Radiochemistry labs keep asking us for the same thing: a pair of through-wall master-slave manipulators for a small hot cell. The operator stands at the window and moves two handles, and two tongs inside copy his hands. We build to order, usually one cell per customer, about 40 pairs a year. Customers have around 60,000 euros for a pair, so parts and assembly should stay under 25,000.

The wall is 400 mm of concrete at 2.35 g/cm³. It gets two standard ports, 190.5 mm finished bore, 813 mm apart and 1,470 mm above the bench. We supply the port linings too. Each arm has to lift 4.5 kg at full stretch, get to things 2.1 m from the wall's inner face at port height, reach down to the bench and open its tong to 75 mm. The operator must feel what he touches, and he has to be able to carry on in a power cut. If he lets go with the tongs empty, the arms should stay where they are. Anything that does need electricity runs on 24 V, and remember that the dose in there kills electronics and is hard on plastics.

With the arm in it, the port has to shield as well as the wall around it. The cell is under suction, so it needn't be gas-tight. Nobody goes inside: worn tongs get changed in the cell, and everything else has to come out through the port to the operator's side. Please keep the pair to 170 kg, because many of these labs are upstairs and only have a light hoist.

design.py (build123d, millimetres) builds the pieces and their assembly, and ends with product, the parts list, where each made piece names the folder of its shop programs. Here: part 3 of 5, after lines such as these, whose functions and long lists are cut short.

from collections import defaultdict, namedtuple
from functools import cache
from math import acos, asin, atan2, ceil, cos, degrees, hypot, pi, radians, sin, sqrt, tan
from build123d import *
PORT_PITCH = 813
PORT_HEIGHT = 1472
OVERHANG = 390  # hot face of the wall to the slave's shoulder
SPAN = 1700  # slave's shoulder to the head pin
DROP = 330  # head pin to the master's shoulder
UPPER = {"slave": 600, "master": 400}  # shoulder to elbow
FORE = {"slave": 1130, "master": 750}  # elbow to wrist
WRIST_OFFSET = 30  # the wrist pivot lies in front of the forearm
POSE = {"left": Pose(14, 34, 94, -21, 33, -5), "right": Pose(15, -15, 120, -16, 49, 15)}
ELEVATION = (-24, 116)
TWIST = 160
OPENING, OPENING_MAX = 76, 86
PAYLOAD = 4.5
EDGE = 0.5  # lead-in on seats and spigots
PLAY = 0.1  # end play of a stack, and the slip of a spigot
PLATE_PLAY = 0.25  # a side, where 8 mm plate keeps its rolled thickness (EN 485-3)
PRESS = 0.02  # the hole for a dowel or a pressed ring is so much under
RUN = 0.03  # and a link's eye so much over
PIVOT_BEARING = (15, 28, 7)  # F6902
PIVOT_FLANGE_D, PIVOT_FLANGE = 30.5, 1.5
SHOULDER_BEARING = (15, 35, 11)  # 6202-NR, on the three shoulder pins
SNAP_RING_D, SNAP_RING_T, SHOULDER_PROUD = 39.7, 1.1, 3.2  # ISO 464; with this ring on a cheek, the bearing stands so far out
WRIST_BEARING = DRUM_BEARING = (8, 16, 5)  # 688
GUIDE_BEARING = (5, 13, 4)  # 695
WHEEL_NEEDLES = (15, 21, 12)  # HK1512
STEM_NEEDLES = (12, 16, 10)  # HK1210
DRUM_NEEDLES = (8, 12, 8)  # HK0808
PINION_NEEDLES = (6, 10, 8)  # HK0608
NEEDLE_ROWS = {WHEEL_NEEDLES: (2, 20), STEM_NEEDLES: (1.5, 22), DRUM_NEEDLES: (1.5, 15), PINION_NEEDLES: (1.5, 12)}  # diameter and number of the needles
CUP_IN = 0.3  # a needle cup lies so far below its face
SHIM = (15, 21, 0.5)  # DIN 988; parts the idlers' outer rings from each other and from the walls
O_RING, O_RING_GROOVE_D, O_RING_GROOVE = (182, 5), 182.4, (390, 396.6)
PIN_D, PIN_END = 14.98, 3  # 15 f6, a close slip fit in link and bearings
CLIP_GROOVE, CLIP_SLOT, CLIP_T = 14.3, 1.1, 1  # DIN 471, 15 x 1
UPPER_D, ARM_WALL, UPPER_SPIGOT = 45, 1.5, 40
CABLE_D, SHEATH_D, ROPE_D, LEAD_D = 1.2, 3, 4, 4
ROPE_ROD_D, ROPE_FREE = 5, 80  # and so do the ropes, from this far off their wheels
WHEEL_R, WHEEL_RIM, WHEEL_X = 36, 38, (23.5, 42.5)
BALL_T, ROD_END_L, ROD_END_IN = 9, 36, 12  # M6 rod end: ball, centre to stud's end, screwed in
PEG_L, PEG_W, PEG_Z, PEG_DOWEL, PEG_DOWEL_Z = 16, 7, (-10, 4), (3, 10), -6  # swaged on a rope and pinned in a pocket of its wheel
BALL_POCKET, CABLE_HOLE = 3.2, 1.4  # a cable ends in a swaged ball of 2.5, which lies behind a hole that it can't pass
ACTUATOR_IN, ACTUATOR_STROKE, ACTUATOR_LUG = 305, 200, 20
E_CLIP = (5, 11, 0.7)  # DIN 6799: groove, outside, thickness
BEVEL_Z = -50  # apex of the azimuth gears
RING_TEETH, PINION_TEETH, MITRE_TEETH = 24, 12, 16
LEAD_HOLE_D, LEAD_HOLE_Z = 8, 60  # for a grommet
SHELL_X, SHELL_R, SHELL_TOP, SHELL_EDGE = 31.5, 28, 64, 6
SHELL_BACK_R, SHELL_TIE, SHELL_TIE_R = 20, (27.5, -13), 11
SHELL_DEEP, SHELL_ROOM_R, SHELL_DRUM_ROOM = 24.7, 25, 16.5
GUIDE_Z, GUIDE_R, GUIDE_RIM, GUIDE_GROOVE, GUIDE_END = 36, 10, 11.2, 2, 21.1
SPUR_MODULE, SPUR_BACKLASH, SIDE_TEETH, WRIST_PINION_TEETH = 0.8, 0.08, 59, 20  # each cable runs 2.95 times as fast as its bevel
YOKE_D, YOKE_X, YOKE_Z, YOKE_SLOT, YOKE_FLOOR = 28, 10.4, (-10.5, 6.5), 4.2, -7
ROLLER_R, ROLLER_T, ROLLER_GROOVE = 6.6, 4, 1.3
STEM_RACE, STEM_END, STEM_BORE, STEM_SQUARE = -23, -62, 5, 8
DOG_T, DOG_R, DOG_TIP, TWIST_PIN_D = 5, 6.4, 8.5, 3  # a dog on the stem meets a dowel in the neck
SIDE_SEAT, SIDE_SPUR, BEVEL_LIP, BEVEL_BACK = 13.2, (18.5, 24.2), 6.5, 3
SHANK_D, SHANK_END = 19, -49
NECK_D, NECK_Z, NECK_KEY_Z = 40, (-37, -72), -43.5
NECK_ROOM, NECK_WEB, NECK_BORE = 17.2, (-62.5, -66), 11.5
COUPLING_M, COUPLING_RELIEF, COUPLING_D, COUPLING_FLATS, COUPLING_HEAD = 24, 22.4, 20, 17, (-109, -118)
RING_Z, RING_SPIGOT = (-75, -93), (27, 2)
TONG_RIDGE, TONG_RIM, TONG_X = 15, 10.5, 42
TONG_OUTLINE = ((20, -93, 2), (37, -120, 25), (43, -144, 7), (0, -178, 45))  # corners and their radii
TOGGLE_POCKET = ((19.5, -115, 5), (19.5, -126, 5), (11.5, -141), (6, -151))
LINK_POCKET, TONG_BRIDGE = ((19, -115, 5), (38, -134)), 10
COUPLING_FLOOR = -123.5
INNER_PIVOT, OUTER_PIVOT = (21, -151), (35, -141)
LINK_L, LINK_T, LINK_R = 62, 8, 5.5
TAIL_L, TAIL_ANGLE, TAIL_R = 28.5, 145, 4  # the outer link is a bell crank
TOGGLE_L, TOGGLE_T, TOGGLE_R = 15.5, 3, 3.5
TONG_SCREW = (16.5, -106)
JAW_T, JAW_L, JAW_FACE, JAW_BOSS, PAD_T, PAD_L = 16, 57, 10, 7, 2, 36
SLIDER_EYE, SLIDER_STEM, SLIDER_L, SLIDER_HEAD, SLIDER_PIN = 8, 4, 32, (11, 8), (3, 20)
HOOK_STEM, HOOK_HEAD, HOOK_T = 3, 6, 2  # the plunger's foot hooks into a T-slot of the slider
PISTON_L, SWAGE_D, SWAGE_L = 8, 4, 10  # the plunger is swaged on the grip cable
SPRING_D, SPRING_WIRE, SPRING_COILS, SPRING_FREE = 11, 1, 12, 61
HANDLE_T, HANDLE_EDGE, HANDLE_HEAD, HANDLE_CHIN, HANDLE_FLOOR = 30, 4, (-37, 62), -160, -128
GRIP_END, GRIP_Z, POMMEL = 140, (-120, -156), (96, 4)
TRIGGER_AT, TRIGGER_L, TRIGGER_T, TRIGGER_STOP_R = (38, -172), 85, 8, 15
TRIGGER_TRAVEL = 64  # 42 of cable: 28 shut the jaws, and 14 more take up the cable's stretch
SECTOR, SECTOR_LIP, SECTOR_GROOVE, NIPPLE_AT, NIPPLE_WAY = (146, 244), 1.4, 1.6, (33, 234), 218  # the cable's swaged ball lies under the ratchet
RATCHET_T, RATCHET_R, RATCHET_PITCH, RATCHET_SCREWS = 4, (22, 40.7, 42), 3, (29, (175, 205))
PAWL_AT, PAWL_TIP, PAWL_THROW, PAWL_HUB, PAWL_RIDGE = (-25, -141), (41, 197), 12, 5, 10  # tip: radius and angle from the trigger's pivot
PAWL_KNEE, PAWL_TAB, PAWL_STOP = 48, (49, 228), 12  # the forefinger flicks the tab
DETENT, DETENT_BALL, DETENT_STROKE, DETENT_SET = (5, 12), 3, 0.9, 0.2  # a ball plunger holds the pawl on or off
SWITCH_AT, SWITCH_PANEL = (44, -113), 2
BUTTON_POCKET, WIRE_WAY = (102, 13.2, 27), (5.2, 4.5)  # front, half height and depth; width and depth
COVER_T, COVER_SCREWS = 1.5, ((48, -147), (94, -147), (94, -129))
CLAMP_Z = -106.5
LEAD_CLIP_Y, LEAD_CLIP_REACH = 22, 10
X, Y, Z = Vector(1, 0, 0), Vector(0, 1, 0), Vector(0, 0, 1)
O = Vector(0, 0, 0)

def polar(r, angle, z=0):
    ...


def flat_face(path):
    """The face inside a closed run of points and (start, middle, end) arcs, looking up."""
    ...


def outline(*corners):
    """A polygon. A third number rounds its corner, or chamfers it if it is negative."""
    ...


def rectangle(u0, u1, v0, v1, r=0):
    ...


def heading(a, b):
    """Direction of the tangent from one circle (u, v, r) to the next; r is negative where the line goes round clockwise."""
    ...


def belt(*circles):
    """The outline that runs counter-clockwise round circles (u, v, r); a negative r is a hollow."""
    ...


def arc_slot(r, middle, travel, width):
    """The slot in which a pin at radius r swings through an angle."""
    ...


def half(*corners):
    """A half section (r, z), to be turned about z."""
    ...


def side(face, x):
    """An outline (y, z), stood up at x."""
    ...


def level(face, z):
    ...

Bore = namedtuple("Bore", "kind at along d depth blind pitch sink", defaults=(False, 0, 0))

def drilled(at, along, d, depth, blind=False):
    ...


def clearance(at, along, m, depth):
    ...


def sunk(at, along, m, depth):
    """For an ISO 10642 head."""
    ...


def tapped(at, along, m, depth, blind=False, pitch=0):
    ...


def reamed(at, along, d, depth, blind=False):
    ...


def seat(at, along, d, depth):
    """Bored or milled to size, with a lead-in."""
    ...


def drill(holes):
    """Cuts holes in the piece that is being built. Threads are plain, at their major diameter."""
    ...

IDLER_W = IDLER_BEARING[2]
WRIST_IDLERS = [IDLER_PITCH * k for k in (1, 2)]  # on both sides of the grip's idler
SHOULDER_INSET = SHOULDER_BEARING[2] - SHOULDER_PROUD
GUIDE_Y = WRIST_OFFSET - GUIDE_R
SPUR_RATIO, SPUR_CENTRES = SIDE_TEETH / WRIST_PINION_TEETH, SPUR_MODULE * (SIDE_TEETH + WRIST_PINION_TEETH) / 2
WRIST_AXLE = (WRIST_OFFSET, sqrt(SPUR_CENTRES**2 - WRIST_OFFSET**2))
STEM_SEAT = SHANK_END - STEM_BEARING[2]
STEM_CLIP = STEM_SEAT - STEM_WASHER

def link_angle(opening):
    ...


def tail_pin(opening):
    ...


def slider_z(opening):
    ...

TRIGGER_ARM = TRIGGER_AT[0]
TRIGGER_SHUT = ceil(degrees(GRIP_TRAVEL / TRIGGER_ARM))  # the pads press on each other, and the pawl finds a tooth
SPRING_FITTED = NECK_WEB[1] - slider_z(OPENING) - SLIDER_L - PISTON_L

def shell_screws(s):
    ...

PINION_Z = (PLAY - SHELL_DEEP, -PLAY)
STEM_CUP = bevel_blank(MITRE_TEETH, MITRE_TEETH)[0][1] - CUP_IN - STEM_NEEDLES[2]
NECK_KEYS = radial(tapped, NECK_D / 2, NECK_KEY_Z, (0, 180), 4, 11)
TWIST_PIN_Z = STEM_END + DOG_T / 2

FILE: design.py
# ================================================================ tong
LINK_ROOM, TOGGLE_ROOM = LINK_T / 2 + PLATE_PLAY, LINK_T / 2 + TOGGLE_T + 0.7
TONG_FACET = degrees(atan2(TONG_RIDGE - TONG_RIM, TONG_X))
TONG_PIVOTS = [(s * u, v) for s in (1, -1) for u, v in (INNER_PIVOT, OUTER_PIVOT)]
TONG_HEAD_Z = 8.5  # where a screw's head bears
TONG_HALF_HOLES = [
    *[reamed((*at, LINK_ROOM), Z, 4 - PRESS, TONG_RIDGE - LINK_ROOM) for at in TONG_PIVOTS], tapped((-TONG_SCREW[0], TONG_SCREW[1], 0), Z, 4, 9, True),
    clearance((*TONG_SCREW, 0), Z, 4, TONG_RIDGE), seat((*TONG_SCREW, TONG_RIDGE), -Z, 8, TONG_RIDGE - TONG_HEAD_Z)]


def both_sides(*right):
    return [*right, *[(-c[0], *c[1:]) for c in right[::-1] if c[0]]]


def tong_outline():
    return outline(*both_sides(*TONG_OUTLINE))


def ring_recess(at, along):
    return Bore("seat", Vector(at), along, RING_SPIGOT[0] + PLAY, RING_SPIGOT[1] + 0.3)


TONG_RECESS = ring_recess((0, RING_Z[1], 0), -Y)
PIN_WAY = (SLIDER_PIN[0] + 2 * PLAY, SLIDER_PIN[1] / 2 + PLAY)


def coupling_outline(*notch):
    """Round the neck's flats and its head."""
    flats, head, shoulder = (COUPLING_FLATS + PLAY) / 2, COUPLING_D / 2 + 2, COUPLING_HEAD[0]
    return outline(*both_sides((flats, RING_Z[1] + 1), (flats, shoulder), (head, shoulder, 1.6), (head, COUPLING_FLOOR, 1.6), *notch))


def tong_gate():
    """The neck and the plunger's foot pass through the back."""
    return coupling_outline((HOOK_HEAD / 2 + EDGE, COUPLING_FLOOR), (HOOK_HEAD / 2 + EDGE, COUPLING_FLOOR - HOOK_T - EDGE, 1.6))

@cache
def make_tong_half(back=False):
    bridge, below = slider_z(OPENING_MAX) - SLIDER_EYE / 2, TONG_OUTLINE[-1][1]  # the slider stops on the bridge
    with BuildPart() as body:
        extrude(tong_outline(), TONG_RIDGE)
        extrude(Plane.XZ * outline(*both_sides((0, TONG_RIDGE), (2 * TONG_X, 2 * TONG_RIM - TONG_RIDGE), (2 * TONG_X, -1))), -below, mode=Mode.INTERSECT)
        extrude(outline(*both_sides(*LINK_POCKET, (2 * TONG_X, LINK_POCKET[-1][1]), (2 * TONG_X, below), (TONG_BRIDGE, below), (TONG_BRIDGE, bridge))), LINK_ROOM, mode=Mode.SUBTRACT)
        extrude(outline(*both_sides(*TOGGLE_POCKET, (TOGGLE_POCKET[-1][0], bridge, 2))), TOGGLE_ROOM, mode=Mode.SUBTRACT)
        extrude(belt((0, bridge + SLIDER_EYE / 2 - EDGE, PIN_WAY[0] / 2), (0, COUPLING_HEAD[1], PIN_WAY[0] / 2)), PIN_WAY[1], mode=Mode.SUBTRACT)  # guides the slider's pin
        extrude(tong_gate() if back else coupling_outline(), TONG_RIDGE if back else PIN_WAY[1], mode=Mode.SUBTRACT)
        drill([*TONG_HALF_HOLES, TONG_RECESS])
    return body.part


TAIL = polar(TAIL_L, TAIL_ANGLE)
INNER_LINK_HOLES = [reamed((0, v, LINK_T), -Z, 4 + RUN, LINK_T) for v in (0, -LINK_L)]
OUTER_LINK_HOLES = [*INNER_LINK_HOLES, reamed(TAIL + Z * LINK_T, -Z, 3 - PRESS, LINK_T)]


@cache
def make_inner_link():
    with BuildPart() as link:
        extrude(belt((0, 0, LINK_R), (0, -LINK_L, LINK_R)), LINK_T)
        drill(INNER_LINK_HOLES)
    return link.part


@cache
def make_outer_link():
    hollow = polar(10.6, (TAIL_ANGLE + 270) / 2)
    with BuildPart() as link:
        extrude(belt((0, 0, LINK_R), (TAIL.X, TAIL.Y, TAIL_R), (hollow.X, hollow.Y, -4), (0, -LINK_L, LINK_R)), LINK_T)
        drill(OUTER_LINK_HOLES)
    return link.part


TOGGLE_HOLES = [reamed((u, 0, TOGGLE_T), -Z, 3 + RUN, TOGGLE_T) for u in (0, TOGGLE_L)]


@cache
def make_toggle():
    with BuildPart() as toggle:
        extrude(belt((0, 0, TOGGLE_R), (TOGGLE_L, 0, TOGGLE_R)), TOGGLE_T)
        drill(TOGGLE_HOLES)
    return toggle.part


JAW_PIVOT = (OUTER_PIVOT[0] - INNER_PIVOT[0], OUTER_PIVOT[1] - INNER_PIVOT[1])
JAW_HOLES = [reamed((*at, JAW_T / 2), -Z, 4 - PRESS, JAW_T) for at in ((0, 0), JAW_PIVOT)]


@cache
def make_jaw():
    face, boss = PAD_T - JAW_FACE, JAW_BOSS
    with BuildPart() as jaw:
        extrude(belt((face, -JAW_L, 0), (face + 3, -JAW_L + 2, 2), (*JAW_PIVOT, boss), (face + boss, 0, boss)), JAW_T / 2, both=True)
        extrude(rectangle(-20, 30, -boss, 30), LINK_ROOM, both=True, mode=Mode.SUBTRACT)
        drill(JAW_HOLES)
    return jaw.part


@cache
def make_pad():
    with BuildPart() as pad:
        with BuildSketch():
            RectangleRounded(PAD_L, JAW_T, 2)
        extrude(amount=PAD_T)
    return pad.part


SLIDER_HOLES = [reamed(Y * SLIDER_EYE / 2, -Y, SLIDER_PIN[0] - PRESS, SLIDER_EYE)]
T_SLOT = (HOOK_STEM + 2 * PLAY, HOOK_HEAD + 4 * PLAY, SLIDER_L - HOOK_T, SLIDER_L - 2 * HOOK_T - 2 * PLAY)  # its two widths, and the roof and floor of the wide part


def slider_blank():
    eye, stem, head, under = SLIDER_EYE / 2, SLIDER_STEM / 2, SLIDER_HEAD[0] / 2, SLIDER_L - SLIDER_HEAD[1]
    return half((0, -eye), (eye, -eye), (eye, eye), (stem, eye), (stem, under), (head, under), (head, SLIDER_L, -EDGE), (0, SLIDER_L))


@cache
def make_slider():
    neck, wide, roof, floor = T_SLOT
    with BuildPart() as slider:
        revolve(slider_blank(), Axis.Z)
        extrude(Plane.XZ * outline(*both_sides((neck / 2, SLIDER_L), (neck / 2, roof), (wide / 2, roof), (wide / 2, floor))), SLIDER_HEAD[0], both=True, mode=Mode.SUBTRACT)
        drill(SLIDER_HOLES)
    return slider.part


PLUNGER_HOLE = drilled(Z * (PISTON_L + SWAGE_L), -Z, CABLE_HOLE, SWAGE_L, True)


@cache
def make_plunger():
    """It stays in the neck with the cable and the spring when the tong is taken off."""
    head, stem, piston, sleeve, top = HOOK_HEAD / 2, HOOK_STEM / 2, (NECK_BORE - PLAY) / 2, SWAGE_D / 2, PISTON_L + SWAGE_L
    with BuildPart() as plunger:
        revolve(half((0, -2 * HOOK_T), (head, -2 * HOOK_T, -0.3), (head, -HOOK_T), (stem, -HOOK_T), (stem, 0), (piston, 0), (piston, PISTON_L, -0.3), (sleeve, PISTON_L),
                     (sleeve, top, -0.3), (0, top)), Axis.Z)
        drill([PLUNGER_HOLE])
    return plunger.part


@cache
def make_spring():
    with BuildPart() as spring:
        with BuildSketch():
            Circle(SPRING_D / 2)
            Circle(SPRING_D / 2 - SPRING_WIRE, mode=Mode.SUBTRACT)
        extrude(amount=SPRING_FITTED)
    return spring.part


# ================================================================ handle
TRIGGER_X = SECTOR_GROOVE / 2 - TRIGGER_T  # the cable lies in the middle of the handle
PAWL_T = TRIGGER_T + RATCHET_T
PAWL_X = TRIGGER_X + PAWL_T / 2
BUTTON_Z = sum(GRIP_Z) / 2


def round_trigger(r, angle):
    """A point of the pawl when it is on, from its own pivot."""
    return tuple(Vector(TRIGGER_AT) - Vector(PAWL_AT) + polar(r, angle))[:2]


PAWL_BACK = (0, 0, PAWL_HUB), (*round_trigger(PAWL_KNEE, PAWL_TIP[1]), 4)
PAWL_REST = Vector(PAWL_AT) + polar(PAWL_STOP, heading(*PAWL_BACK) - PAWL_THROW) + polar(PAWL_HUB + 3 / 2, heading(*PAWL_BACK) - PAWL_THROW - 90)
RIDGE = polar(PAWL_RIDGE, 90 + PAWL_THROW / 2)
DETENT_BALL_Z = PAWL_AT[1] + RIDGE.Y + sqrt((DETENT_BALL / 2) ** 2 - RIDGE.X**2)
DETENT_Z = DETENT_BALL_Z - DETENT_BALL / 2 + DETENT_STROKE - DETENT_SET + DETENT[1]  # its slotted end
HANDLE_CLAMPS = [tapped((s * HANDLE_T / 2, 0, CLAMP_Z), X * -s, 5, 6) for s in (1, -1)]
HANDLE_PINS = [reamed((HANDLE_T / 2, *at), -X, d - PRESS, HANDLE_T) for at, d in (
    (TRIGGER_AT, 5), ((TRIGGER_AT[0], TRIGGER_AT[1] + TRIGGER_STOP_R), 4), (PAWL_AT, 4), (tuple(PAWL_REST)[:2], 3))]
LEAD_CLIP_SCREW = tapped((HANDLE_T / 2, LEAD_CLIP_Y, SWITCH_AT[1] + LEAD_CLIP_REACH), -X, 4, 9, True)
HANDLE_SIDE_HOLES = [LEAD_CLIP_SCREW, *[tapped((HANDLE_T / 2, *at), -X, 3, 6, True) for at in COVER_SCREWS]]
HANDLE_RECESS = ring_recess(Z * RING_Z[1], -Z)
HANDLE_SEAT = RING_Z[1] - HANDLE_RECESS.depth
HANDLE_TOP_HOLES = [
    HANDLE_RECESS, seat(Z * HANDLE_SEAT, -Z, COUPLING_D + PLAY, HANDLE_SEAT - COUPLING_HEAD[1] + 1), drilled(Z * COUPLING_HEAD[1], -Z, STEM_BORE, COUPLING_HEAD[1] - HANDLE_FLOOR),
    drilled((PAWL_X, PAWL_AT[0], RING_Z[1]), -Z, DETENT[0] + 1, RING_Z[1] - DETENT_Z - 4, True), tapped((PAWL_X, PAWL_AT[0], DETENT_Z + 4), -Z, DETENT[0], DETENT_Z + 4 - HANDLE_FLOOR)]
SWITCH_HOLE = drilled((-HANDLE_T / 2, *SWITCH_AT), X, 6.2, SWITCH_PANEL)  # panel hole of an M6 toggle switch
BUTTON_HOLE = drilled((0, GRIP_END, BUTTON_Z), -Y, 16.2, SWITCH_PANEL)  # and of a 16 mm stop button


def handle_outline():
    (front, back), (u, v), (swell, rise) = HANDLE_HEAD, TRIGGER_AT, POMMEL
    return outline((front, RING_Z[1]), (front, HANDLE_CHIN, 6), (u - 18, HANDLE_CHIN, 8), (u - 10, v - 12, 10), (u + 12, v - 12, 10), (u + 20, GRIP_Z[1], 8),
                   (swell, GRIP_Z[1], 10), (swell + 2 * rise, GRIP_Z[1] - rise, 10), (GRIP_END, GRIP_Z[1] - rise, 6), (GRIP_END, GRIP_Z[0] + rise, 6),
                   (swell + 2 * rise, GRIP_Z[0] + rise, 10), (swell, GRIP_Z[0], 10), (back, GRIP_Z[0], 10), (back, RING_Z[1]))


def trigger_slot():
    r = PAWL_T / 2 + 2 * PLAY
    return belt((PAWL_X, HANDLE_HEAD[0] - r, r), (PAWL_X, TRIGGER_AT[0] + 28, r))


def switch_pocket():
    u, v = SWITCH_AT
    return rectangle(u - 13, u + 9, v - 6, v + 6, 3.2)


def button_pocket():
    front, high, _ = BUTTON_POCKET
    return rectangle(front, GRIP_END - SWITCH_PANEL, BUTTON_Z - high, BUTTON_Z + high, 3.1)


WIRE_WAY_Y = SWITCH_AT[0] + 5


def wire_way():
    """From the stop button to the switch."""
    w, end = WIRE_WAY[0] / 2, BUTTON_POCKET[0] + 5
    return outline((WIRE_WAY_Y - w, SWITCH_AT[1]), (WIRE_WAY_Y - w, BUTTON_Z - w, 8 + w), (end, BUTTON_Z - w), (end, BUTTON_Z + w), (WIRE_WAY_Y + w, BUTTON_Z + w, 8 - w), (WIRE_WAY_Y + w, SWITCH_AT[1]))


@cache
def make_handle():
    with BuildPart() as handle:
        extrude(side(handle_outline(), 0), HANDLE_T / 2, both=True)
        fillet([e for e in handle.edges() if abs(e.center().X) > HANDLE_T / 2 - 1 and e.center().Z < RING_Z[1] - 1], HANDLE_EDGE)
        extrude(level(trigger_slot(), HANDLE_FLOOR), -2 * HANDLE_T, mode=Mode.SUBTRACT)
        for pocket, depth in ((switch_pocket(), HANDLE_T - SWITCH_PANEL), (button_pocket(), BUTTON_POCKET[2]), (wire_way(), WIRE_WAY[1])):
            extrude(side(pocket, HANDLE_T / 2), -depth, mode=Mode.SUBTRACT)
        drill([*HANDLE_TOP_HOLES, *HANDLE_CLAMPS, *HANDLE_PINS, *HANDLE_SIDE_HOLES, SWITCH_HOLE, BUTTON_HOLE])
    return handle.part


COVER_HOLES = [clearance((*at, COVER_T), -Z, 3, COVER_T) for at in COVER_SCREWS]


@cache
def make_handle_cover():
    """Over both switches and their wires; the lead comes out before its front edge."""
    front, back, end = SWITCH_AT[0] - 1, HANDLE_HEAD[1] - HANDLE_EDGE, GRIP_END - SWITCH_PANEL
    low, high, top = GRIP_Z[1] + HANDLE_EDGE, GRIP_Z[0] - HANDLE_EDGE, SWITCH_AT[1] + 9
    with BuildPart() as cover:
        extrude(outline((front, low, 3), (end, low, 3), (end, high, 3), (back, high, 3), (back, top, 3), (front, top, 3)), COVER_T)
        drill(COVER_HOLES)
    return cover.part


RATCHET_AT = [polar(RATCHET_SCREWS[0], a) for a in RATCHET_SCREWS[1]]
NIPPLE = drilled(polar(*NIPPLE_AT, TRIGGER_T), -Z, BALL_POCKET, 2.4, True)
TRIGGER_HOLES = [reamed(Z * TRIGGER_T, -Z, 5 + RUN, TRIGGER_T), NIPPLE, *[tapped(at + Z * TRIGGER_T, -Z, 4, TRIGGER_T) for at in RATCHET_AT]]


def trigger_outline():
    rim, corner, hub = TRIGGER_ARM + SECTOR_LIP, 3, TRIGGER_STOP_R + 6.5
    ends, tip = [(*tuple(polar(rim - corner + PLAY, a))[:2], corner) for a in SECTOR], polar(TRIGGER_L, -TRIGGER_TRAVEL / 2)
    return belt(ends[0], (0, 0, rim), ends[1], (9, -33, -16), (tip.X, tip.Y, 5), (34, 1.5, -12), (0, 0, hub))


def stop_slot():
    return arc_slot(TRIGGER_STOP_R, 90, TRIGGER_TRAVEL - 1.5, 4.4)


def cable_rebate():
    """Beside the ratchet, which is the groove's other flank."""
    return arc_slot(TRIGGER_ARM - CABLE_D / 2 + 4, sum(SECTOR) / 2, SECTOR[1] - SECTOR[0] + 20, 8)


def nipple_way():
    return belt(*[(*tuple(at)[:2], SECTOR_GROOVE / 2) for at in (polar(TRIGGER_ARM + 2 * PLAY, NIPPLE_WAY), NIPPLE.at)])


@cache
def make_trigger():
    with BuildPart() as trigger:
        extrude(trigger_outline(), TRIGGER_T)
        extrude(stop_slot(), TRIGGER_T, mode=Mode.SUBTRACT)
        for way in (cable_rebate(), nipple_way()):
            extrude(level(way, TRIGGER_T), -SECTOR_GROOVE, mode=Mode.SUBTRACT)
        drill(TRIGGER_HOLES)
    return trigger.part


RATCHET_HOLES = [sunk(at + Z * RATCHET_T, -Z, 4, RATCHET_T) for at in RATCHET_AT]


@cache
def make_ratchet():
    """A tooth for every 2 mm of cable, over the trigger's whole travel."""
    (inner, root, tip), (start, end) = RATCHET_R, SECTOR
    last = PAWL_TIP[1] + TRIGGER_TRAVEL / 2 - TRIGGER_SHUT % RATCHET_PITCH + RATCHET_PITCH * (PAWL_TIP[0] - root) / (tip - root)
    roots = [last - RATCHET_PITCH * k for k in range(ceil(TRIGGER_TRAVEL / RATCHET_PITCH))][::-1]
    arc = lambda r, a, b: (polar(r, a), polar(r, (a + b) / 2), polar(r, b))
    with BuildPart() as ratchet:
        extrude(flat_face([arc(tip, start, roots[0] - RATCHET_PITCH), *[(polar(r, a),) for a in roots for r in (root, tip)], arc(tip, last, end), arc(inner, end, start)]), RATCHET_T)
        drill(RATCHET_HOLES)
    return ratchet.part


PAWL_HOLES = [reamed(Z * PAWL_T, -Z, 4 + RUN, PAWL_T)]


@cache
def make_pawl():
    """The cable's pull draws it into the teeth; a squeeze on the trigger frees it."""
    r, angle = PAWL_TIP
    nose = [(*round_trigger(*at), 0) for at in ((r + 4, angle), (r, angle), (r + 3, angle - 5))]
    with BuildPart() as pawl:
        extrude(belt((RIDGE.X, RIDGE.Y, 0), *PAWL_BACK, (*round_trigger(*PAWL_TAB), 3), *nose, PAWL_BACK[0]), PAWL_T)
        drill(PAWL_HOLES)
    return pawl.part


# ================================================================ bought parts
HEX_KEY = {3: 2.5, 4: 3, 5: 4, 6: 5, 8: 6}  # of a cap screw; the other heads take one size less
SMALL_KEY = {3: 2, 4: 2.5, 5: 3, 6: 4, 8: 5}
BUTTON_HEAD = {3: 5.7, 4: 7.6, 5: 9.5, 6: 10.5, 8: 14}
CAP_HEAD = {3: 5.5, 4: 7, 5: 8.5, 6: 10, 8: 13}


@cache
def make_screw(standard, m, length):
    r, tip = m / 2, [(0, -length), (m / 2, -length, -0.1 * m)]
    if standard == "ISO4762":
        head, top, key = [(r, 0), (CAP_HEAD[m] / 2, 0), (CAP_HEAD[m] / 2, m, -0.1 * m), (0, m)], m, HEX_KEY[m]
    elif standard == "ISO7380":
        rim, top, key = BUTTON_HEAD[m] / 2, 0.55 * m, SMALL_KEY[m]
        head = [(r, 0), (rim, 0), (rim, 0.15 * top), (0.72 * rim, 0.8 * top, 0.4 * m), (0.4 * rim, top), (0, top)]
    elif standard == "ISO10642":
        head, top, key = [(r, -0.62 * m), (1.12 * m, 0), (0, 0)], 0, SMALL_KEY[m]
    else:
        head, top, key = [(r, 0), (0, 0)], 0, m / 2
    with BuildPart() as screw:
        revolve(half(*tip, *head), Axis.Z)
        with BuildSketch(Plane.XY.offset(top)):
            RegularPolygon(key / 2, 6, major_radius=False)
        extrude(amount=-0.4 * m, mode=Mode.SUBTRACT)
    return screw.part


@cache
def make_bolt(length):
    """ISO 4017, M12."""
    with BuildPart() as bolt:
        revolve(half((0, -length), (6, -length, -0.6), (6, 0), (0, 0)), Axis.Z)
        with BuildSketch():
            RegularPolygon(9, 6, major_radius=False)
        extrude(amount=7.5)
    return bolt.part


@cache
def make_nut(m, flats, height):
    with BuildPart() as nut:
        with BuildSketch():
            RegularPolygon(flats / 2, 6, major_radius=False)
            Circle(m / 2, mode=Mode.SUBTRACT)
        extrude(amount=height)
    return nut.part


@cache
def make_lock_nut():
    """ISO 7040, M12."""
    with BuildPart() as nut:
        add(make_nut(12, 18, 10.8))
        revolve(half((6, 10.8), (8.5, 10.8), (8.5, 14.4, -1.3), (6, 14.4)), Axis.Z)
    return nut.part


WASHER_T = 2.5


@cache
def make_washer():
    """ISO 7089, M12."""
    with BuildPart() as washer:
        revolve(half((6.5, 0), (12, 0), (12, WASHER_T), (6.5, WASHER_T)), Axis.Z)
    return washer.part


@cache
def make_dowel(d, length):
    """ISO 8734."""
    with BuildPart() as dowel:
        revolve(half((0, 0), (d / 2, 0, -0.1 * d), (d / 2, length, -0.1 * d), (0, length)), Axis.Z)
    return dowel.part


@cache
def make_bearing(size, part):
    """part: "inner", "outer" or "whole"."""
    bore, outside, width = size
    parting = round(bore + 0.325 * (outside - bore), 1) / 2
    r0, r1 = (parting + 0.05 if part == "outer" else bore / 2), (parting if part == "inner" else outside / 2)
    top = [(r1, width - PIVOT_FLANGE), (PIVOT_FLANGE_D / 2, width - PIVOT_FLANGE), (PIVOT_FLANGE_D / 2, width)] if size == PIVOT_BEARING and part == "outer" else [(r1, width)]
    if size == SHOULDER_BEARING and part == "outer":
        top = [(r1, SHOULDER_INSET), (SNAP_RING_D / 2, SHOULDER_INSET), (SNAP_RING_D / 2, SHOULDER_INSET + SNAP_RING_T), (r1, SHOULDER_INSET + SNAP_RING_T), (r1, width, -0.3)]
    with BuildPart() as ring:
        revolve(half((r0, 0), (r1, 0, -0.3 * (part != "inner")), *top, (r0, width)), Axis.Z)
    return ring.part


@cache
def make_needle_cup(size):
    bore, outside, width = size
    needle = NEEDLE_ROWS[size][0]
    wall = (outside - bore) / 2 - needle
    with BuildPart() as cup:
        Cylinder(outside / 2, width)
        fillet(cup.edges().filter_by(GeomType.CIRCLE), 0.8 * wall)
        Cylinder(outside / 2 - wall, width - 2 * wall, mode=Mode.SUBTRACT)
        Cylinder(bore / 2 + 0.2 * needle, width, mode=Mode.SUBTRACT)  # the lips keep the cage in
    return cup.part


@cache
def make_needles(size):
    (bore, outside, width), (needle, count) = size, NEEDLE_ROWS[size]
    middle, room = (bore + needle) / 2, width - (outside - bore - 2 * needle)
    with BuildPart() as needles:
        Cylinder(middle + 0.25 * needle, room - 0.2)  # the cage
        Cylinder(middle - 0.2 * needle, room, mode=Mode.SUBTRACT)
        with PolarLocations(middle, count):
            Cylinder(needle / 2 - 0.01, room - 0.4 * needle - 0.6)
    return needles.part


@cache
def make_circlip(groove, band, lug):
    """DIN 471, sprung into its groove."""
    inner, gap, wide = groove / 2, 0.22 * groove, 0.95 * lug
    with BuildPart() as clip:
        with BuildSketch():
            with Locations((0, 0.2 * band)):
                Circle(inner + 0.8 * band)
            with Locations((0, -0.6 * inner)):
                Rectangle(gap + 2 * wide, inner + lug, align=(Align.CENTER, Align.MAX))
            Circle(inner + lug, mode=Mode.INTERSECT)
            Circle(inner, mode=Mode.SUBTRACT)
            Rectangle(gap, inner + 2 * lug, align=(Align.CENTER, Align.MAX), mode=Mode.SUBTRACT)
        extrude(amount=CLIP_T)
    return clip.part


@cache
def make_e_clip():
    """DIN 6799; it is open toward -y."""
    with BuildPart() as clip:
        with BuildSketch():
            Circle(E_CLIP[1] / 2)
            Circle(E_CLIP[0] / 2, mode=Mode.SUBTRACT)
            Rectangle(4.1, E_CLIP[1], align=(Align.CENTER, Align.MAX), mode=Mode.SUBTRACT)
        extrude(amount=E_CLIP[2])
    return clip.part


@cache
def make_turnbuckle():
    """Swaged into a cable, which lies along z."""
    with BuildPart() as buckle:
        revolve(half((0.75, -20), (1.4, -20), (1.4, -12), (2, -12), (2, 12), (1.4, 12), (1.4, 20), (0.75, 20)), Axis.Z)
    return buckle.part


@cache
def make_rope(centres, buckle, halves=1):
    """A closed loop round two wheels, with rods in its straight runs and a turnbuckle; it runs from the origin along -y.
    The tube rope has one in each run and parts there, so that the rods of its slave's half can be pushed through the shields."""
    r = ROPE_D / 2
    with BuildPart() as rope:
        for y, turn in ((0, 0), (-centres, 180)):
            revolve(Pos(0, y) * Rot(0, 0, turn) * Plane.XZ.location * Pos(WHEEL_R, 0) * Face(Wire.make_circle(r)), Axis((0, y, 0), Z), 180)
        for x in (WHEEL_R, -WHEEL_R):
            extrude(Plane.XZ.location * Pos(x, 0) * Face(Wire.make_circle(r)), centres)
            with Locations(Location((x, -centres / 2, 0), (90, 0, 0))):
                Cylinder(ROPE_ROD_D / 2, centres - 2 * ROPE_FREE)
        with Locations(*[Location((x, -buckle, 0), (90, 0, 0)) for x in (WHEEL_R, -WHEEL_R)[:halves]]):
            Cylinder(ROPE_D, 50)
    return rope.part


@cache
def make_shim():
    """DIN 988."""
    with BuildPart() as shim:
        revolve(half((SHIM[0] / 2, 0), (SHIM[1] / 2, 0), (SHIM[1] / 2, SHIM[2]), (SHIM[0] / 2, SHIM[2])), Axis.Z)
    return shim.part


@cache
def make_o_ring():
    """As it lies on its groove's floor."""
    with BuildPart() as ring:
        Torus((O_RING_GROOVE_D + O_RING[1]) / 2, O_RING[1] / 2)
    return ring.part


@cache
def make_detent():
    """A ball plunger; its nose is the origin, and the ball stands out toward +z."""
    (d, length), r = DETENT, DETENT_BALL / 2
    lip = 0.12 * r
    with BuildPart() as body:
        Cylinder(d / 2, length, align=(Align.CENTER, Align.CENTER, Align.MAX))
        chamfer(body.edges().filter_by(GeomType.CIRCLE), 0.08 * d)
        with Locations((0, 0, -lip / 2)):
            Cylinder(sqrt(r**2 - (r - DETENT_STROKE - lip) ** 2) + 0.02, lip, mode=Mode.SUBTRACT)  # rolled in, keeps the ball
        with Locations((0, 0, -lip - 0.3 * length)):
            Cylinder(r + 0.05, 0.6 * length, mode=Mode.SUBTRACT)  # room for the spring
        with Locations((0, 0, -length)):
            Box(2 * d, 0.8, 1.8, mode=Mode.SUBTRACT)
    return body.part


@cache
def make_detent_ball():
    with BuildPart() as ball:
        with Locations((0, 0, DETENT_STROKE - DETENT_BALL / 2)):
            Sphere(DETENT_BALL / 2)
    return ball.part


@cache
def make_rod_end():
    """The ball's bore lies along y, and the stud points to -z."""
    with BuildPart() as body:
        Cylinder(10, 6.75, rotation=(90, 0, 0))
        fillet(body.edges().filter_by(GeomType.CIRCLE), 1)
        revolve(half((0, -8), (3.3, -8), (3.3, -11), (3, -14), (3, -ROD_END_L, -0.7), (0, -ROD_END_L)), Axis.Z)
        Sphere(12.7 / 2 + 0.03, mode=Mode.SUBTRACT)
    return body.part


@cache
def make_rod_end_ball():
    with BuildPart() as ball:
        Sphere(12.7 / 2)
        Box(13, BALL_T, 13, mode=Mode.INTERSECT)
        Cylinder(3, BALL_T, rotation=(90, 0, 0), mode=Mode.SUBTRACT)
    return ball.part


ACTUATOR_GEARBOX, ACTUATOR_MOTOR = (14, 44), 38


@cache
def make_actuator_housing():
    """The rear pin is the origin and lies along y; the rod points to +z, and the motor lies at -x."""
    low, high, top = *ACTUATOR_GEARBOX, ACTUATOR_IN - 17.2
    with BuildPart() as housing:
        with BuildSketch(Plane.XY.offset(low)):
            with Locations((-ACTUATOR_MOTOR / 2, 0)):
                SlotCenterToCenter(ACTUATOR_MOTOR, ACTUATOR_MOTOR + 6)
        extrude(amount=high - low)
        fillet(housing.edges().group_by(Axis.Z)[0] + housing.edges().group_by(Axis.Z)[-1], 2.5)
        r = ACTUATOR_LUG / 2
        extrude(Plane.XZ * outline((-r, low), (-r, -r, r), (r, -r, r), (r, low)), r, both=True)
        Cylinder(3.2, ACTUATOR_LUG, rotation=(90, 0, 0), mode=Mode.SUBTRACT)
        revolve(half((r + 0.15, high), (16.5, high), (16.5, top - 14), (18, top - 14), (18, top), (r + 0.15, top)), Axis.Z)
        with Locations((-34, 0, low - 5)):
            Cylinder(5, 12)  # cable gland
    return housing.part


@cache
def make_actuator_motor():
    with BuildPart() as motor:
        with Locations((-ACTUATOR_MOTOR, 0, ACTUATOR_GEARBOX[1])):
            Cylinder(17, 58, align=(Align.CENTER, Align.CENTER, Align.MIN))
        fillet(motor.edges().group_by(Axis.Z)[-1], 3)
    return motor.part


@cache
def make_actuator_rod():
    r = ACTUATOR_LUG / 2
    with BuildPart() as rod:
        revolve(half((0, ACTUATOR_GEARBOX[1]), (r, ACTUATOR_GEARBOX[1]), (r, ACTUATOR_IN + r, -2), (0, ACTUATOR_IN + r)), Axis.Z)
        with Locations((0, 0, ACTUATOR_IN)):
            Cylinder(3.2, 2 * ACTUATOR_LUG, rotation=(90, 0, 0), mode=Mode.SUBTRACT)
    return rod.part


@cache
def make_knob(stud):
    """DIN 6336, 40, with an M8 stud."""
    with BuildPart() as knob:
        with BuildSketch(Plane.XY.offset(13)) as star:
            Circle(20)
            with PolarLocations(22.4, 7):
                Circle(6, mode=Mode.SUBTRACT)
            fillet(star.vertices(), 2.4)
        extrude(amount=13)
        fillet(knob.edges().group_by(Axis.Z)[-1], 2)
        revolve(half((0, -stud), (4, -stud, -0.7), (4, 0), (7, 0), (7, 13), (0, 13)), Axis.Z)
    return knob.part


@cache
def make_toggle_switch():
    """The case seats behind the panel at z = 0."""
    with BuildPart() as switch:
        extrude(rectangle(-6.6, 6.6, -4, 4), -9.7)
        revolve(half((0, 0), (3, 0), (3, 9, -0.4), (1, 9), (1.5, 19.5, 1.2), (0, 19.5)), Axis.Z)
        with Locations((0, 0, -11.8)):
            with GridLocations(4.7, 0, 3, 1):
                Box(0.8, 2, 4.2)
    return switch.part


@cache
def make_stop_button():
    """The collar seats on the panel at z = 0."""
    with BuildPart() as button:
        revolve(half((0, -9.5), (8, -9.5), (8, 0), (10, 0), (10, 5, 1.2), (6.5, 5), (6.5, 13), (15, 13, 1.5), (15, 27, 7), (0, 27)), Axis.Z)
    return button.part


@cache
def make_stop_nut():
    with BuildPart() as nut:
        revolve(half((8, -SWITCH_PANEL), (10, -SWITCH_PANEL), (10, -SWITCH_PANEL - 4), (8, -SWITCH_PANEL - 4)), Axis.Z)
    return nut.part


@cache
def make_stop_contacts():
    with BuildPart() as contacts:
        extrude(level(rectangle(-10, 10, -10, 10, 2), -9.5), -6)
        extrude(level(rectangle(-8.6, 8.6, -8.9, 8.9), -15.5), -12.5)
        with Locations((0, 0, -31)):
            with GridLocations(0, 13.3, 1, 2):
                Box(2.8, 0.5, 6)
    return contacts.part


@cache
def make_gland():
    with BuildPart() as gland:
        revolve(half((2.1, -8), (6, -8), (6, 5.5), (8.3, 5.5), (8.3, 17), (6, 22), (2.1, 22)), Axis.Z)
        with BuildSketch():
            RegularPolygon(7.5, 6, major_radius=False)
            Circle(5, mode=Mode.SUBTRACT)
        extrude(amount=3.5)
    return gland.part


@cache
def make_grommet():
    hole, bore, flange, lip = LEAD_HOLE_D / 2, 2.5, 6, 1.8
    with BuildPart() as grommet:
        revolve(half((bore, lip), (flange, lip, 1), (flange, 0), (hole, 0), (hole, -ARM_WALL), (flange, -ARM_WALL), (flange, -ARM_WALL - lip, 1), (bore, -ARM_WALL - lip)), Axis.Z)
    return grommet.part


LEAD_CLIP_T, LEAD_CLIP_TOP = 1.2, 2.6


@cache
def make_lead_clip():
    """A P-clip, 10 wide. The lead runs along y, and the screw lies at +x."""
    r, bend, upper, end = (LEAD_D + LEAD_CLIP_T) / 2, 1 + LEAD_CLIP_T / 2, LEAD_CLIP_TOP - LEAD_CLIP_T / 2, LEAD_CLIP_REACH + 5
    middle = r + LEAD_CLIP_T / 2
    fall = degrees(asin((middle - upper - bend) / (r + bend)))
    knee = (r + bend) * cos(radians(fall))
    with BuildPart() as clip:
        with BuildLine(Plane.XZ) as path:
            Line((end, LEAD_CLIP_T / 2), (0, LEAD_CLIP_T / 2))
            CenterArc((0, middle), r, -90, -270 - fall)
            CenterArc((knee, upper + bend), bend, 180 - fall, 90 + fall)
            Line((knee, upper), (end, upper))
        with BuildSketch(Plane((end, 0, LEAD_CLIP_T / 2), x_dir=Y, z_dir=-X)):
            Rectangle(10, LEAD_CLIP_T)
        sweep(path=path.line)
        with Locations((LEAD_CLIP_REACH, 0)):
            Cylinder(2.2, 10, mode=Mode.SUBTRACT)
        fillet(clip.edges().filter_by(Axis.Z).group_by(Axis.X)[-1], 4)
    return clip.part


@cache
def make_socket():
    """For a 5.5 x 2.1 supply plug."""
    with BuildPart() as socket:
        revolve(half((0, -13), (3.25, -13), (3.25, -8), (4, -8), (4, 0), (5, 0), (5, 2), (2.85, 2), (2.85, -7), (1, -7), (1, 1), (0, 1)), Axis.Z)
    return socket.part


# ================================================================ assembly
AT, BODIES, JOINS = defaultdict(list), defaultdict(list, frame=[]), []
JOINTS, STOPS, LOOPS, COUPLES, FOLLOWERS, SPRINGS, CABLES, DRIVES, TOOLS = ([] for _ in range(9))


def facing(at, way, x_dir=None):
    return Plane(at, x_dir=x_dir, z_dir=way).location


def across(x, way=1):
    """A place on a pin, with the piece's z along it and its x along the link's y."""
    return facing(X * x, X * way, Y)


def along_tube(y, way=1):
    """A place on the through tube, with the piece's x at the top."""
    return facing(Y * y, Y * way, Z)


def point(frame, at=O):
    return [round(v, 4) for v in (frame * Pos(at)).position]


def direction(frame, way):
    return [round(v, 6) for v in (frame * Pos(way)).position - frame.position]


class Bench:
    """The steps in which one group is put together."""

    def __init__(self):
        self.steps = []

    def place(self, piece, body, at):
        AT[piece].append(at)
        BODIES[body].append(f"{piece}-{len(AT[piece])}")
        return BODIES[body][-1]

    def step(self, copies, frame, *moves):
        """moves: from the place outward, in the frame's axes."""
        way = {"path": [direction(frame, m) for m in moves]} if len(moves) > 1 else {"from": direction(frame, moves[0].normalized()), "travel": moves[0].length}
        self.steps.append({"put": copies, **way})

    def put(self, piece, body, at, *moves, press=(), **joins):
        copy = self.place(piece, body, at)
        self.step([copy], at, *(moves or [Z * 30]))
        JOINS.extend([[copy, other, "press"] for other in press] + [[copy, other, kind] for kind, other in joins.items()])
        return copy

    def add(self, group, frame, *moves):
        name = f"group {next(GROUPS)}"
        self.steps.append({"group": name, "steps": group.steps})
        self.step([f"@{name}"], frame, *moves)

    def screws(self, standard, m, length, body, frame, holes, sunk_by=0):
        return [self.put(screw_name(standard, m, length), body, frame * facing(h.at + h.along * sunk_by, -h.along), Z * (length + 1)) for h in holes]

    def dowel(self, d, length, body, at, *press, travel=None):
        return self.put(f"Dowel {d}x{length}", body, at, Z * (travel or length + 1), press=press)

    def bearing(self, kind, inner, outer, at, housing=None, shaft=None, travel=20):
        rings = self.place(f"{kind} inner", inner, at), self.place(f"{kind} outer", outer, at)
        self.step(list(rings), at, Z * travel)
        JOINS.extend([ring, other, "press"] for ring, other in zip(rings, (shaft, housing)) if other)
        return rings

    def needles(self, kind, inner, outer, at, housing):
        """at: the face that the cup is pressed into."""
        return self.bearing(kind, inner, outer, at * Pos(0, 0, -CUP_IN - NEEDLES[kind][2] / 2), housing, travel=NEEDLES[kind][2] + 1)

    def pulley(self, piece, bearing, width, body, at, *moves):
        pair = Bench()
        wheel = pair.put(piece, body, at)
        ring = pair.put(bearing, body, at * Pos(0, 0, -width / 2), Z * (width + 1), press=[wheel])
        self.add(pair, at, *moves)
        return ring

    def idlers(self, body, frame, places, *moves, shims=(1,), sheath=False):
        """A row of idlers from left to right, with a shim between each two. shims: the row's ends that have one too."""
        for k, x in enumerate(sorted(places)):
            if k or -1 in shims:
                self.put("Shim", body, frame * across(x - IDLER_W / 2 - SHIM[2]), *moves)
            if sheath and not x:
                self.put("Sheath ring", body, frame * across(-IDLER_W / 2), *moves)
            else:
                self.pulley("Idler", "Idler bearing", IDLER_W, body, frame * across(x), *moves)
        if 1 in shims:
            self.put("Shim", body, frame * across(max(places) + IDLER_W / 2), *moves)

    def wrist_idlers(self, body, frame, *moves, **more):
        self.idlers(body, frame, [0, *WRIST_IDLERS, *[-x for x in WRIST_IDLERS]], *moves, **more)

    def thrust_washer(self, body, frame, x, *moves):
        self.put("Thrust washer", body, frame * across(x + PLAY / 2), *moves)

    def pegs(self, body, frame, wheel, *pegs):
        for p in pegs:
            out, inward = polar(1, p.angle), Z if p.z > p.face else -Z
            self.put("Rope peg", body, frame * facing(out * WHEEL_R + Z * p.z, out, Z.cross(out)), Z * 15)
            end = polar(WHEEL_R + PEG_DOWEL_Z, p.angle, p.face) + inward * (max(abs(p.z - p.face) - EDGE, PEG_DOWEL[1] / 2) + PEG_DOWEL[1] / 2)
            self.dowel(*PEG_DOWEL, body, frame * facing(end, -inward), wheel, travel=p.deep + 1)

    def spacer(self, body, frame, x0, x1, *moves):
        return self.put(f"Spacer {x1 - x0:g}", body, frame * across(x0 + PLAY / 2), *moves)

    def circlip(self, body, frame, face, s, pin, proud=SHOULDER_PROUD):
        return self.put("Circlip 15", body, frame * across(s * (face + proud), s), Z * (PIN_END + 1), snap=pin)

    def rope(self, piece, body, at):
        copy = self.place(piece, body, at)
        self.steps.append({"put": [copy], "in_place": "wound"})
        return copy


GROUPS = iter(range(1, 1000))

NEEDLES = {"Wheel needles": WHEEL_NEEDLES, "Stem needles": STEM_NEEDLES, "Drum needles": DRUM_NEEDLES, "Pinion needles": PINION_NEEDLES}
SCREW_KINDS = {"ISO4762": "Cap screw", "ISO7380": "Button screw", "ISO10642": "Countersunk screw", "ISO4026": "Set screw"}


def screw_name(standard, m, length):
    return f"{SCREW_KINDS[standard]} M{m}x{length}"


def joint(name, on, moves, frame, axis, span=None, now=0, kind="hinge", at=O, **more):
    limits = {"range": [round(v - now, 3) for v in span]} if span else {}
    JOINTS.append({"name": name, "type": kind, "on": on, "moves": moves, "at": point(frame, at), "axis": direction(frame, axis), **limits, **more})


def joint_named(name):
    return next(j for j in JOINTS if j["name"] == name)


def stop(name, end, *between):
    STOPS.append({"joint": name, "at": joint_named(name)["range"][end], "between": list(between)})


def loop(a, b, frame, axis, **more):
    LOOPS.append({"between": [a, b], "at": point(frame), "axis": direction(frame, axis), **more})


Arm = namedtuple("Arm", "shoulder upper lower elbow fore wrist yoke hand")


def frames(unit):
    """The port, the through tube at the slave's pin, the head pin, and the frames of both arms."""
    pose = POSE[unit]
    port = Pos(PORT_PITCH / 2 * (1 if unit == "right" else -1), 0, PORT_HEIGHT)
    tube = port * Rot(0, -pose.swing, 0) * Pos(0, -OVERHANG, 0)
    head = tube * Pos(0, SPAN, 0)
    arms = {}
    for arm, shoulder in (("slave", tube), ("master", head * Pos(0, 0, -DROP))):
        upper = shoulder * Rot(pose.shoulder - 90, 0, 0)
        lower = upper * Pos(0, 0, -UPPER[arm])
        elbow = lower * Rot(pose.elbow, 0, 0)
        fore = elbow * Rot(0, 0, pose.azimuth)
        wrist = fore * Pos(0, -WRIST_OFFSET, -FORE[arm])
        yoke = wrist * Rot(-pose.elevation, 0, 0)
        arms[arm] = Arm(shoulder, upper, lower, elbow, fore, wrist, yoke, yoke * Rot(0, 0, pose.twist))
    return port, tube, head, arms


def build_neck(hand, at, ring_body=None):
    bench = Bench()
    neck = bench.put("Neck", hand, at)
    peg = bench.dowel(TWIST_PIN_D, 12, hand, at * facing((0, -DOG_R - 0.4, TWIST_PIN_Z), -Y), neck, travel=15)
    ring = bench.put("Lock ring", ring_body or hand, at * Pos(0, 0, RING_Z[1]), Z * -45)
    return bench, neck, peg, ring


def build_tong(unit, at):
    hand, slider = f"{unit} slave hand", f"{unit} slider"
    lean, tail, eye = link_angle(OPENING), tail_pin(OPENING), slider_z(OPENING)
    bench, neck, peg, ring = build_neck(hand, at, f"{unit} tong ring")
    spring = bench.put("Tong spring", hand, at * Pos(0, 0, NECK_WEB[1] - SPRING_FITTED), Z * -55)
    bench.put("Plunger", slider, at * Pos(0, 0, eye + SLIDER_L), Z * -20)
    joint(f"{unit} grip", hand, slider, at, Z, [slider_z(OPENING_MAX) + radians(turn) * TRIGGER_ARM for turn in (0, TRIGGER_SHUT)], eye, "slide", Z * eye)
    SPRINGS.append({"copy": spring, "from": [hand, point(at, Z * NECK_WEB[1])], "to": [slider, point(at, Z * (eye + SLIDER_L + PISTON_L))]})

    fingers = [at * Rot(0, 0, turn) * Plane.XZ.location for turn in (0, 180)]
    toggle = Pos(0, eye, LINK_ROOM + PLAY) * Rot(0, 0, degrees(atan2(tail.Y - eye, tail.X)))
    halves = [bench.put("Tong half", hand, fingers[0])]
    bench.put("Toggle", f"{unit} toggle 1", fingers[0] * toggle, Z * -20)
    for k, finger in enumerate(fingers, 1):
        link, outer = Bench(), finger * Pos(*OUTER_PIVOT, -LINK_T / 2) * Rot(0, 0, lean)
        link.dowel(3, 10, f"{unit} outer link {k}", outer * Pos(TAIL + Z * 1.3), link.put("Outer link", f"{unit} outer link {k}", outer))
        bench.add(link, at, Y * 25)
        bench.put("Inner link", f"{unit} inner link {k}", finger * Pos(*INNER_PIVOT, -LINK_T / 2) * Rot(0, 0, lean), Z * (25 if k == 2 else -25))
    pinned = Bench()
    block = pinned.put("Slider", slider, at * Pos(0, 0, eye))
    pinned.dowel(*SLIDER_PIN, slider, at * facing((0, -SLIDER_PIN[1] / 2, eye), Y), block)
    bench.add(pinned, at, Y * 30)
    bench.put("Toggle", f"{unit} toggle 2", fingers[1] * toggle, Z * 20)
    halves.append(bench.put("Tong back", hand, fingers[1]))
    for finger in fingers:
        bench.put(screw_name("ISO4762", 4, 16), hand, finger * Pos(*TONG_SCREW, TONG_HEAD_Z))
    pads = []
    for k, finger in enumerate(fingers, 1):
        jaw, inner, outer = f"{unit} jaw {k}", f"{unit} inner link {k}", f"{unit} outer link {k}"
        for pivot, length in ((INNER_PIVOT, 24), (OUTER_PIVOT, 22)):
            bench.dowel(4, length, hand, finger * Pos(*pivot, -length / 2), *halves)
        knuckle, padded = finger * Pos(Vector(INNER_PIVOT) + polar(LINK_L, lean - 90)), Bench()
        bare = padded.put("Jaw", jaw, knuckle)
        pads.append(padded.put("Pad", jaw, knuckle * facing((PAD_T - JAW_FACE, PAD_L / 2 - JAW_L, 0), -X, Y), Z * 5, glue=bare))
        bench.add(padded, finger, Y * -35)
        for pivot in ((0, 0), JAW_PIVOT):
            bench.dowel(4, JAW_T, jaw, knuckle * Pos(*pivot, -JAW_T / 2), bare)
        joint(f"{unit} toggle {k}", slider, f"{unit} toggle {k}", finger, Z, at=(0, eye, LINK_ROOM + TOGGLE_T / 2))
        joint(inner, hand, inner, finger, Z, at=INNER_PIVOT)
        joint(outer, hand, outer, finger, Z, at=OUTER_PIVOT)
        joint(jaw, inner, jaw, knuckle, Z)
        loop(f"{unit} toggle {k}", outer, finger * Pos(tail + Z * (LINK_ROOM + TOGGLE_T / 2)), Z)
        loop(outer, jaw, knuckle * Pos(*JAW_PIVOT), Z)
    joint(f"{unit} tong ring", hand, f"{unit} tong ring", at, Z, (0, 360 * (NECK_Z[1] - RING_Z[0])), kind="screw", at=Z * RING_Z[0], pitch=1)
    for end, other in enumerate((halves[0], neck)):
        stop(f"{unit} tong ring", end, ring, other)
    stop(f"{unit} grip", 0, block, halves[0])
    for name in ("grip", "trigger"):
        stop(f"{unit} {name}", 1, *pads)
    TOOLS.append({"on": halves[0], "at": point(at, Z * (INNER_PIVOT[1] - LINK_L * cos(radians(lean)) - JAW_L + PAD_L / 2)), "payload_kg": PAYLOAD})
    return bench, peg


TRIGGER_NOW = degrees((slider_z(OPENING) - slider_z(OPENING_MAX)) / TRIGGER_ARM) - TRIGGER_TRAVEL / 2


def trigger_frame(hand):
    return hand * Pos(0, *TRIGGER_AT) * Rot(TRIGGER_NOW, 0, 0) * across(TRIGGER_X)


def build_handle(unit, at):
    hand, lever, catch, detent = (f"{unit} {n}" for n in ("master hand", "trigger", "pawl", "detent"))
    bench, trigger, pivot, rocker = Bench(), Bench(), trigger_frame(at), at * Pos(0, *PAWL_AT)
    handle = bench.put("Handle", hand, at)
    finger = trigger.put("Trigger", lever, pivot)
    ratchet = trigger.put("Ratchet", lever, pivot * Pos(0, 0, TRIGGER_T), Z * 5)
    trigger.screws("ISO10642", 4, 10, lever, pivot * Pos(0, 0, TRIGGER_T), RATCHET_HOLES)
    bench.add(trigger, at, Z * -55)
    pawl = bench.put("Pawl", catch, rocker * Rot(-PAWL_THROW, 0, 0) * across(TRIGGER_X), Y * -10, X * -50)
    pins = [bench.dowel(round(h.d), HANDLE_T, hand, at * facing(h.at + h.along * HANDLE_T, -h.along), handle) for h in HANDLE_PINS]
    nose = at * facing((PAWL_X, PAWL_AT[0], DETENT_Z - DETENT[1]), -Z)
    plunger = [bench.place("Detent", hand, nose), bench.place("Detent ball", detent, nose * Pos(0, 0, -DETENT_SET))]
    bench.step(plunger, at, Z * 40)
    panel, butt = at * facing((SWITCH_PANEL - HANDLE_T / 2, *SWITCH_AT), -X, Y), at * facing(BUTTON_HOLE.at, Y, X)
    bench.put("Index switch", hand, panel, Z * -50)
    bench.put("Switch nut", hand, panel * Pos(0, 0, SWITCH_PANEL), Z * 20)
    bench.put("Stop button", hand, butt, Z * 12)
    for piece in ("Stop button nut", "Stop button contacts"):
        bench.put(piece, hand, butt, Z * (-8 if "nut" in piece else -1), X * 30)
    bench.put("Handle cover", hand, at * across(HANDLE_T / 2), Z * 5)
    bench.screws("ISO7380", 3, 6, hand, at * across(HANDLE_T / 2), COVER_HOLES)
    bench.put("Lead clip", hand, at * facing((HANDLE_T / 2, LEAD_CLIP_Y, SWITCH_AT[1]), X, Z), Z * 10)
    bench.screws("ISO7380", 4, 10, hand, at, [LEAD_CLIP_SCREW], -LEAD_CLIP_TOP)
    neck, _, peg, _ = build_neck(hand, at)
    bench.add(neck, at, Z * 30)
    bench.screws("ISO4026", 5, 6, hand, at, HANDLE_CLAMPS, (HANDLE_T - COUPLING_FLATS) / 2 - 6)
    # The range ends on the pads. No stop meets the trigger there: its slot and its ratchet go on to TRIGGER_TRAVEL, as far as a squeeze stretches the cable.
    joint(lever, hand, lever, at * Pos(0, *TRIGGER_AT), X, (0, TRIGGER_SHUT), TRIGGER_NOW + TRIGGER_TRAVEL / 2, holds_by="hand")
    joint(catch, hand, catch, rocker, X, (0, PAWL_THROW), holds_by=[plunger[1], pawl], after={lever: joint_named(lever)["range"][1]})
    joint(detent, hand, detent, at, Z, (-DETENT_SET, DETENT_STROKE - DETENT_SET), kind="slide", at=(PAWL_X, PAWL_AT[0], DETENT_BALL_Z))
    FOLLOWERS.append({"joint": detent, "between": [plunger[1], pawl], "toward": -1})
    stop(lever, 0, finger, pins[1])
    for end in (0, 1):
        stop(catch, end, pawl, (pins[3], ratchet)[end])
    return bench, peg


def side_bevel_frame(unit, yoke, s):
    return yoke * facing(O, X * -s, -Z) * Rot(0, 0, 180 / MITRE_TEETH - POSE[unit].twist)


def pinion_frame(unit, f, s):
    """With a gap toward the side bevel's tooth."""
    gear = side_bevel_frame(unit, f.yoke, s)
    centre = (gear.inverse() * f.wrist * Pos(0, *WRIST_AXLE)).position
    line = degrees(atan2(centre.Y, centre.X))
    return gear * Pos(centre) * Rot(0, 0, line * (1 + SPUR_RATIO) + 180 + 180 / WRIST_PINION_TEETH)


def wrist_drum(unit, f, s):
    """Its frame in the middle of the wrist's ranges, and how far it has turned from there."""
    pose = POSE[unit]
    return f.wrist * facing((0, *WRIST_AXLE), X * -s, -Z), SPUR_RATIO * (pose.twist - s * (pose.elevation - sum(ELEVATION) / 2))


def build_wrist(unit, arm, f):
    pose, name = POSE[unit], f"{unit} {arm}"
    fore, yoke, hand = f"{name} forearm", f"{name} yoke", f"{name} hand"
    cross, shank = Bench(), Bench()
    block = cross.put("Yoke", yoke, f.yoke)
    for s in (1, -1):
        cross.put("Roller", yoke, f.yoke * Pos(0, s * ROLLER_R, 0) * across(0), Y * 20)
        cross.dowel(2, 20, yoke, f.yoke * Pos(0, s * ROLLER_R, 0) * across(-10), block)
    output = shank.put("Output bevel", hand, f.hand)
    shank.needles("Stem needles", yoke, hand, f.yoke * Pos(0, 0, STEM_CUP + STEM_NEEDLES[2] + CUP_IN), output)
    cross.add(shank, f.yoke, Z * -52)
    cross.bearing("Stem bearing", yoke, hand, f.yoke * facing(Z * SHANK_END, -Z), shaft=block, travel=14)
    cross.put("Stem spacer", yoke, f.yoke * facing(Z * STEM_SEAT, -Z), Z * 9)
    cross.put("Circlip 10", yoke, f.yoke * facing(Z * STEM_CLIP, -Z, X), Z * 8, snap=block)
    dog = cross.put("Twist dog", yoke, f.yoke * Pos(0, 0, STEM_END), Z * -8, glue=block)
    bevels, pinions, axle = {}, {}, Bench()
    axle.put("Wrist axle", fore, f.wrist * Pos(0, *WRIST_AXLE) * across(0))
    for s in (1, -1):
        body, gear = f"{name} side bevel {s:+}", Bench()
        cross.put("Trunnion", yoke, f.yoke * across(s * YOKE_X, s), Z * 10, press=[block])
        bevels[s] = gear.put("Side bevel", body, side_bevel_frame(unit, f.yoke, s))
        for k in (0, 1):
            gear.bearing("Wrist bearing", yoke, body, f.yoke * across(s * (SIDE_SEAT + k * WRIST_BEARING[2]), s), bevels[s])
        cross.add(gear, f.yoke, X * s * 22)
        cross.put("Trunnion spacer", yoke, f.yoke * across(s * (SIDE_SEAT + 2 * WRIST_BEARING[2] + PLAY / 2), s), Z * 8)
        body, gear, at, (middle, turn) = f"{name} pinion {s:+}", Bench(), pinion_frame(unit, f, s), wrist_drum(unit, f, s)
        pinions[s] = gear.put("Wrist pinion", body, at)
        gear.put("Wrist drum", body, middle * Rot(0, 0, turn), Z * 13, press=[pinions[s]])
        for z, way in zip(PINION_Z, (-Z, Z)):
            gear.needles("Pinion needles", f"{name} cages {s:+}", body, at * facing(Z * z, way), pinions[s])
        axle.add(gear, f.wrist, X * s * 32)
    cross.add(axle, f.wrist, Vector(0, *WRIST_AXLE))

    bench, shells, covers = Bench(), {}, {}
    for s, piece in ((-1, "Left shell"), (1, "Right shell")):
        shells[s] = Bench()
        covers[s] = shells[s].put(piece, fore, f.wrist)
        shells[s].bearing("Wrist bearing", yoke, fore, f.wrist * across(s * (SHELL_DEEP + WRIST_BEARING[2]), -s), covers[s], travel=32)
    bench.add(shells[-1], f.wrist, -X)
    guide, shaft = f.wrist * Pos(0, GUIDE_Y, GUIDE_Z), Bench()
    pin = shaft.dowel(GUIDE_BEARING[0], 50, fore, guide * across(-25))  # its m6 is a light press in the bearing
    JOINS.append([shaft.pulley("Guide pulley", "Guide bearing", GUIDE_BEARING[2], fore, guide * across(0), Z * 30), pin, "press"])
    bench.add(shaft, f.wrist, X * 30)
    bench.add(cross, f.wrist, X * 40)
    bench.put("Wrist plug", fore, f.wrist * Pos(0, WRIST_OFFSET, 0), Z * 20)
    bench.add(shells[1], f.wrist, X * 35)
    bench.screws("ISO10642", 4, 16, fore, f.wrist, shell_screws(1) + shell_screws(-1))
    bench.put(screw_name("ISO4762", 4, 40), fore, f.wrist * Pos(0, *SHELL_TIE) * across(SHELL_X - 4.5), Z * 41)

    by_hand = {"holds_by": "hand"} if arm == "master" else {}
    joint(f"{name} elevation", fore, yoke, f.wrist, -X, ELEVATION, pose.elevation, **by_hand)
    joint(f"{name} twist", yoke, hand, f.yoke, Z, (-TWIST, TWIST), pose.twist, at=Z * NECK_Z[0], **by_hand)
    for s in (1, -1):
        bevel, cages, pinion = (f"{name} {body} {s:+}" for body in ("side bevel", "cages", "pinion"))
        joint(bevel, yoke, bevel, f.yoke, X * s, at=X * s * SIDE_SPUR[0])
        for on, moves in ((fore, cages), (cages, pinion)):
            joint(moves, on, moves, f.wrist, X * s, at=(s * SHELL_DEEP / 2, *WRIST_AXLE))
        COUPLES.append({"follows": bevel, "drive": f"{name} twist", "ratio": 1, "between": [bevels[s], output]})
        for follower, drive, ratio in ((pinion, bevel, -SPUR_RATIO), (cages, f"{name} elevation", s * SPUR_RATIO)):
            COUPLES.append({"follows": follower, "drive": drive, "ratio": ratio, "between": [pinions[s], bevels[s]]})
    tool, peg = (build_tong if arm == "slave" else build_handle)(unit, f.hand)
    bench.add(tool, f.hand, Z * -26)
    bench.screws("ISO4026", 4, 12, hand, f.hand, NECK_KEYS)
    for end in (0, 1):
        stop(f"{name} elevation", end, output, covers[1])
        stop(f"{name} twist", end, peg, dog)
    return bench


def azimuth_drum(unit, f):
    """Its frame, and how far it has turned from there."""
    return f.elbow * facing(Z * BEVEL_Z, X, -Z), 180 / PINION_TEETH - POSE[unit].azimuth * RING_TEETH / PINION_TEETH
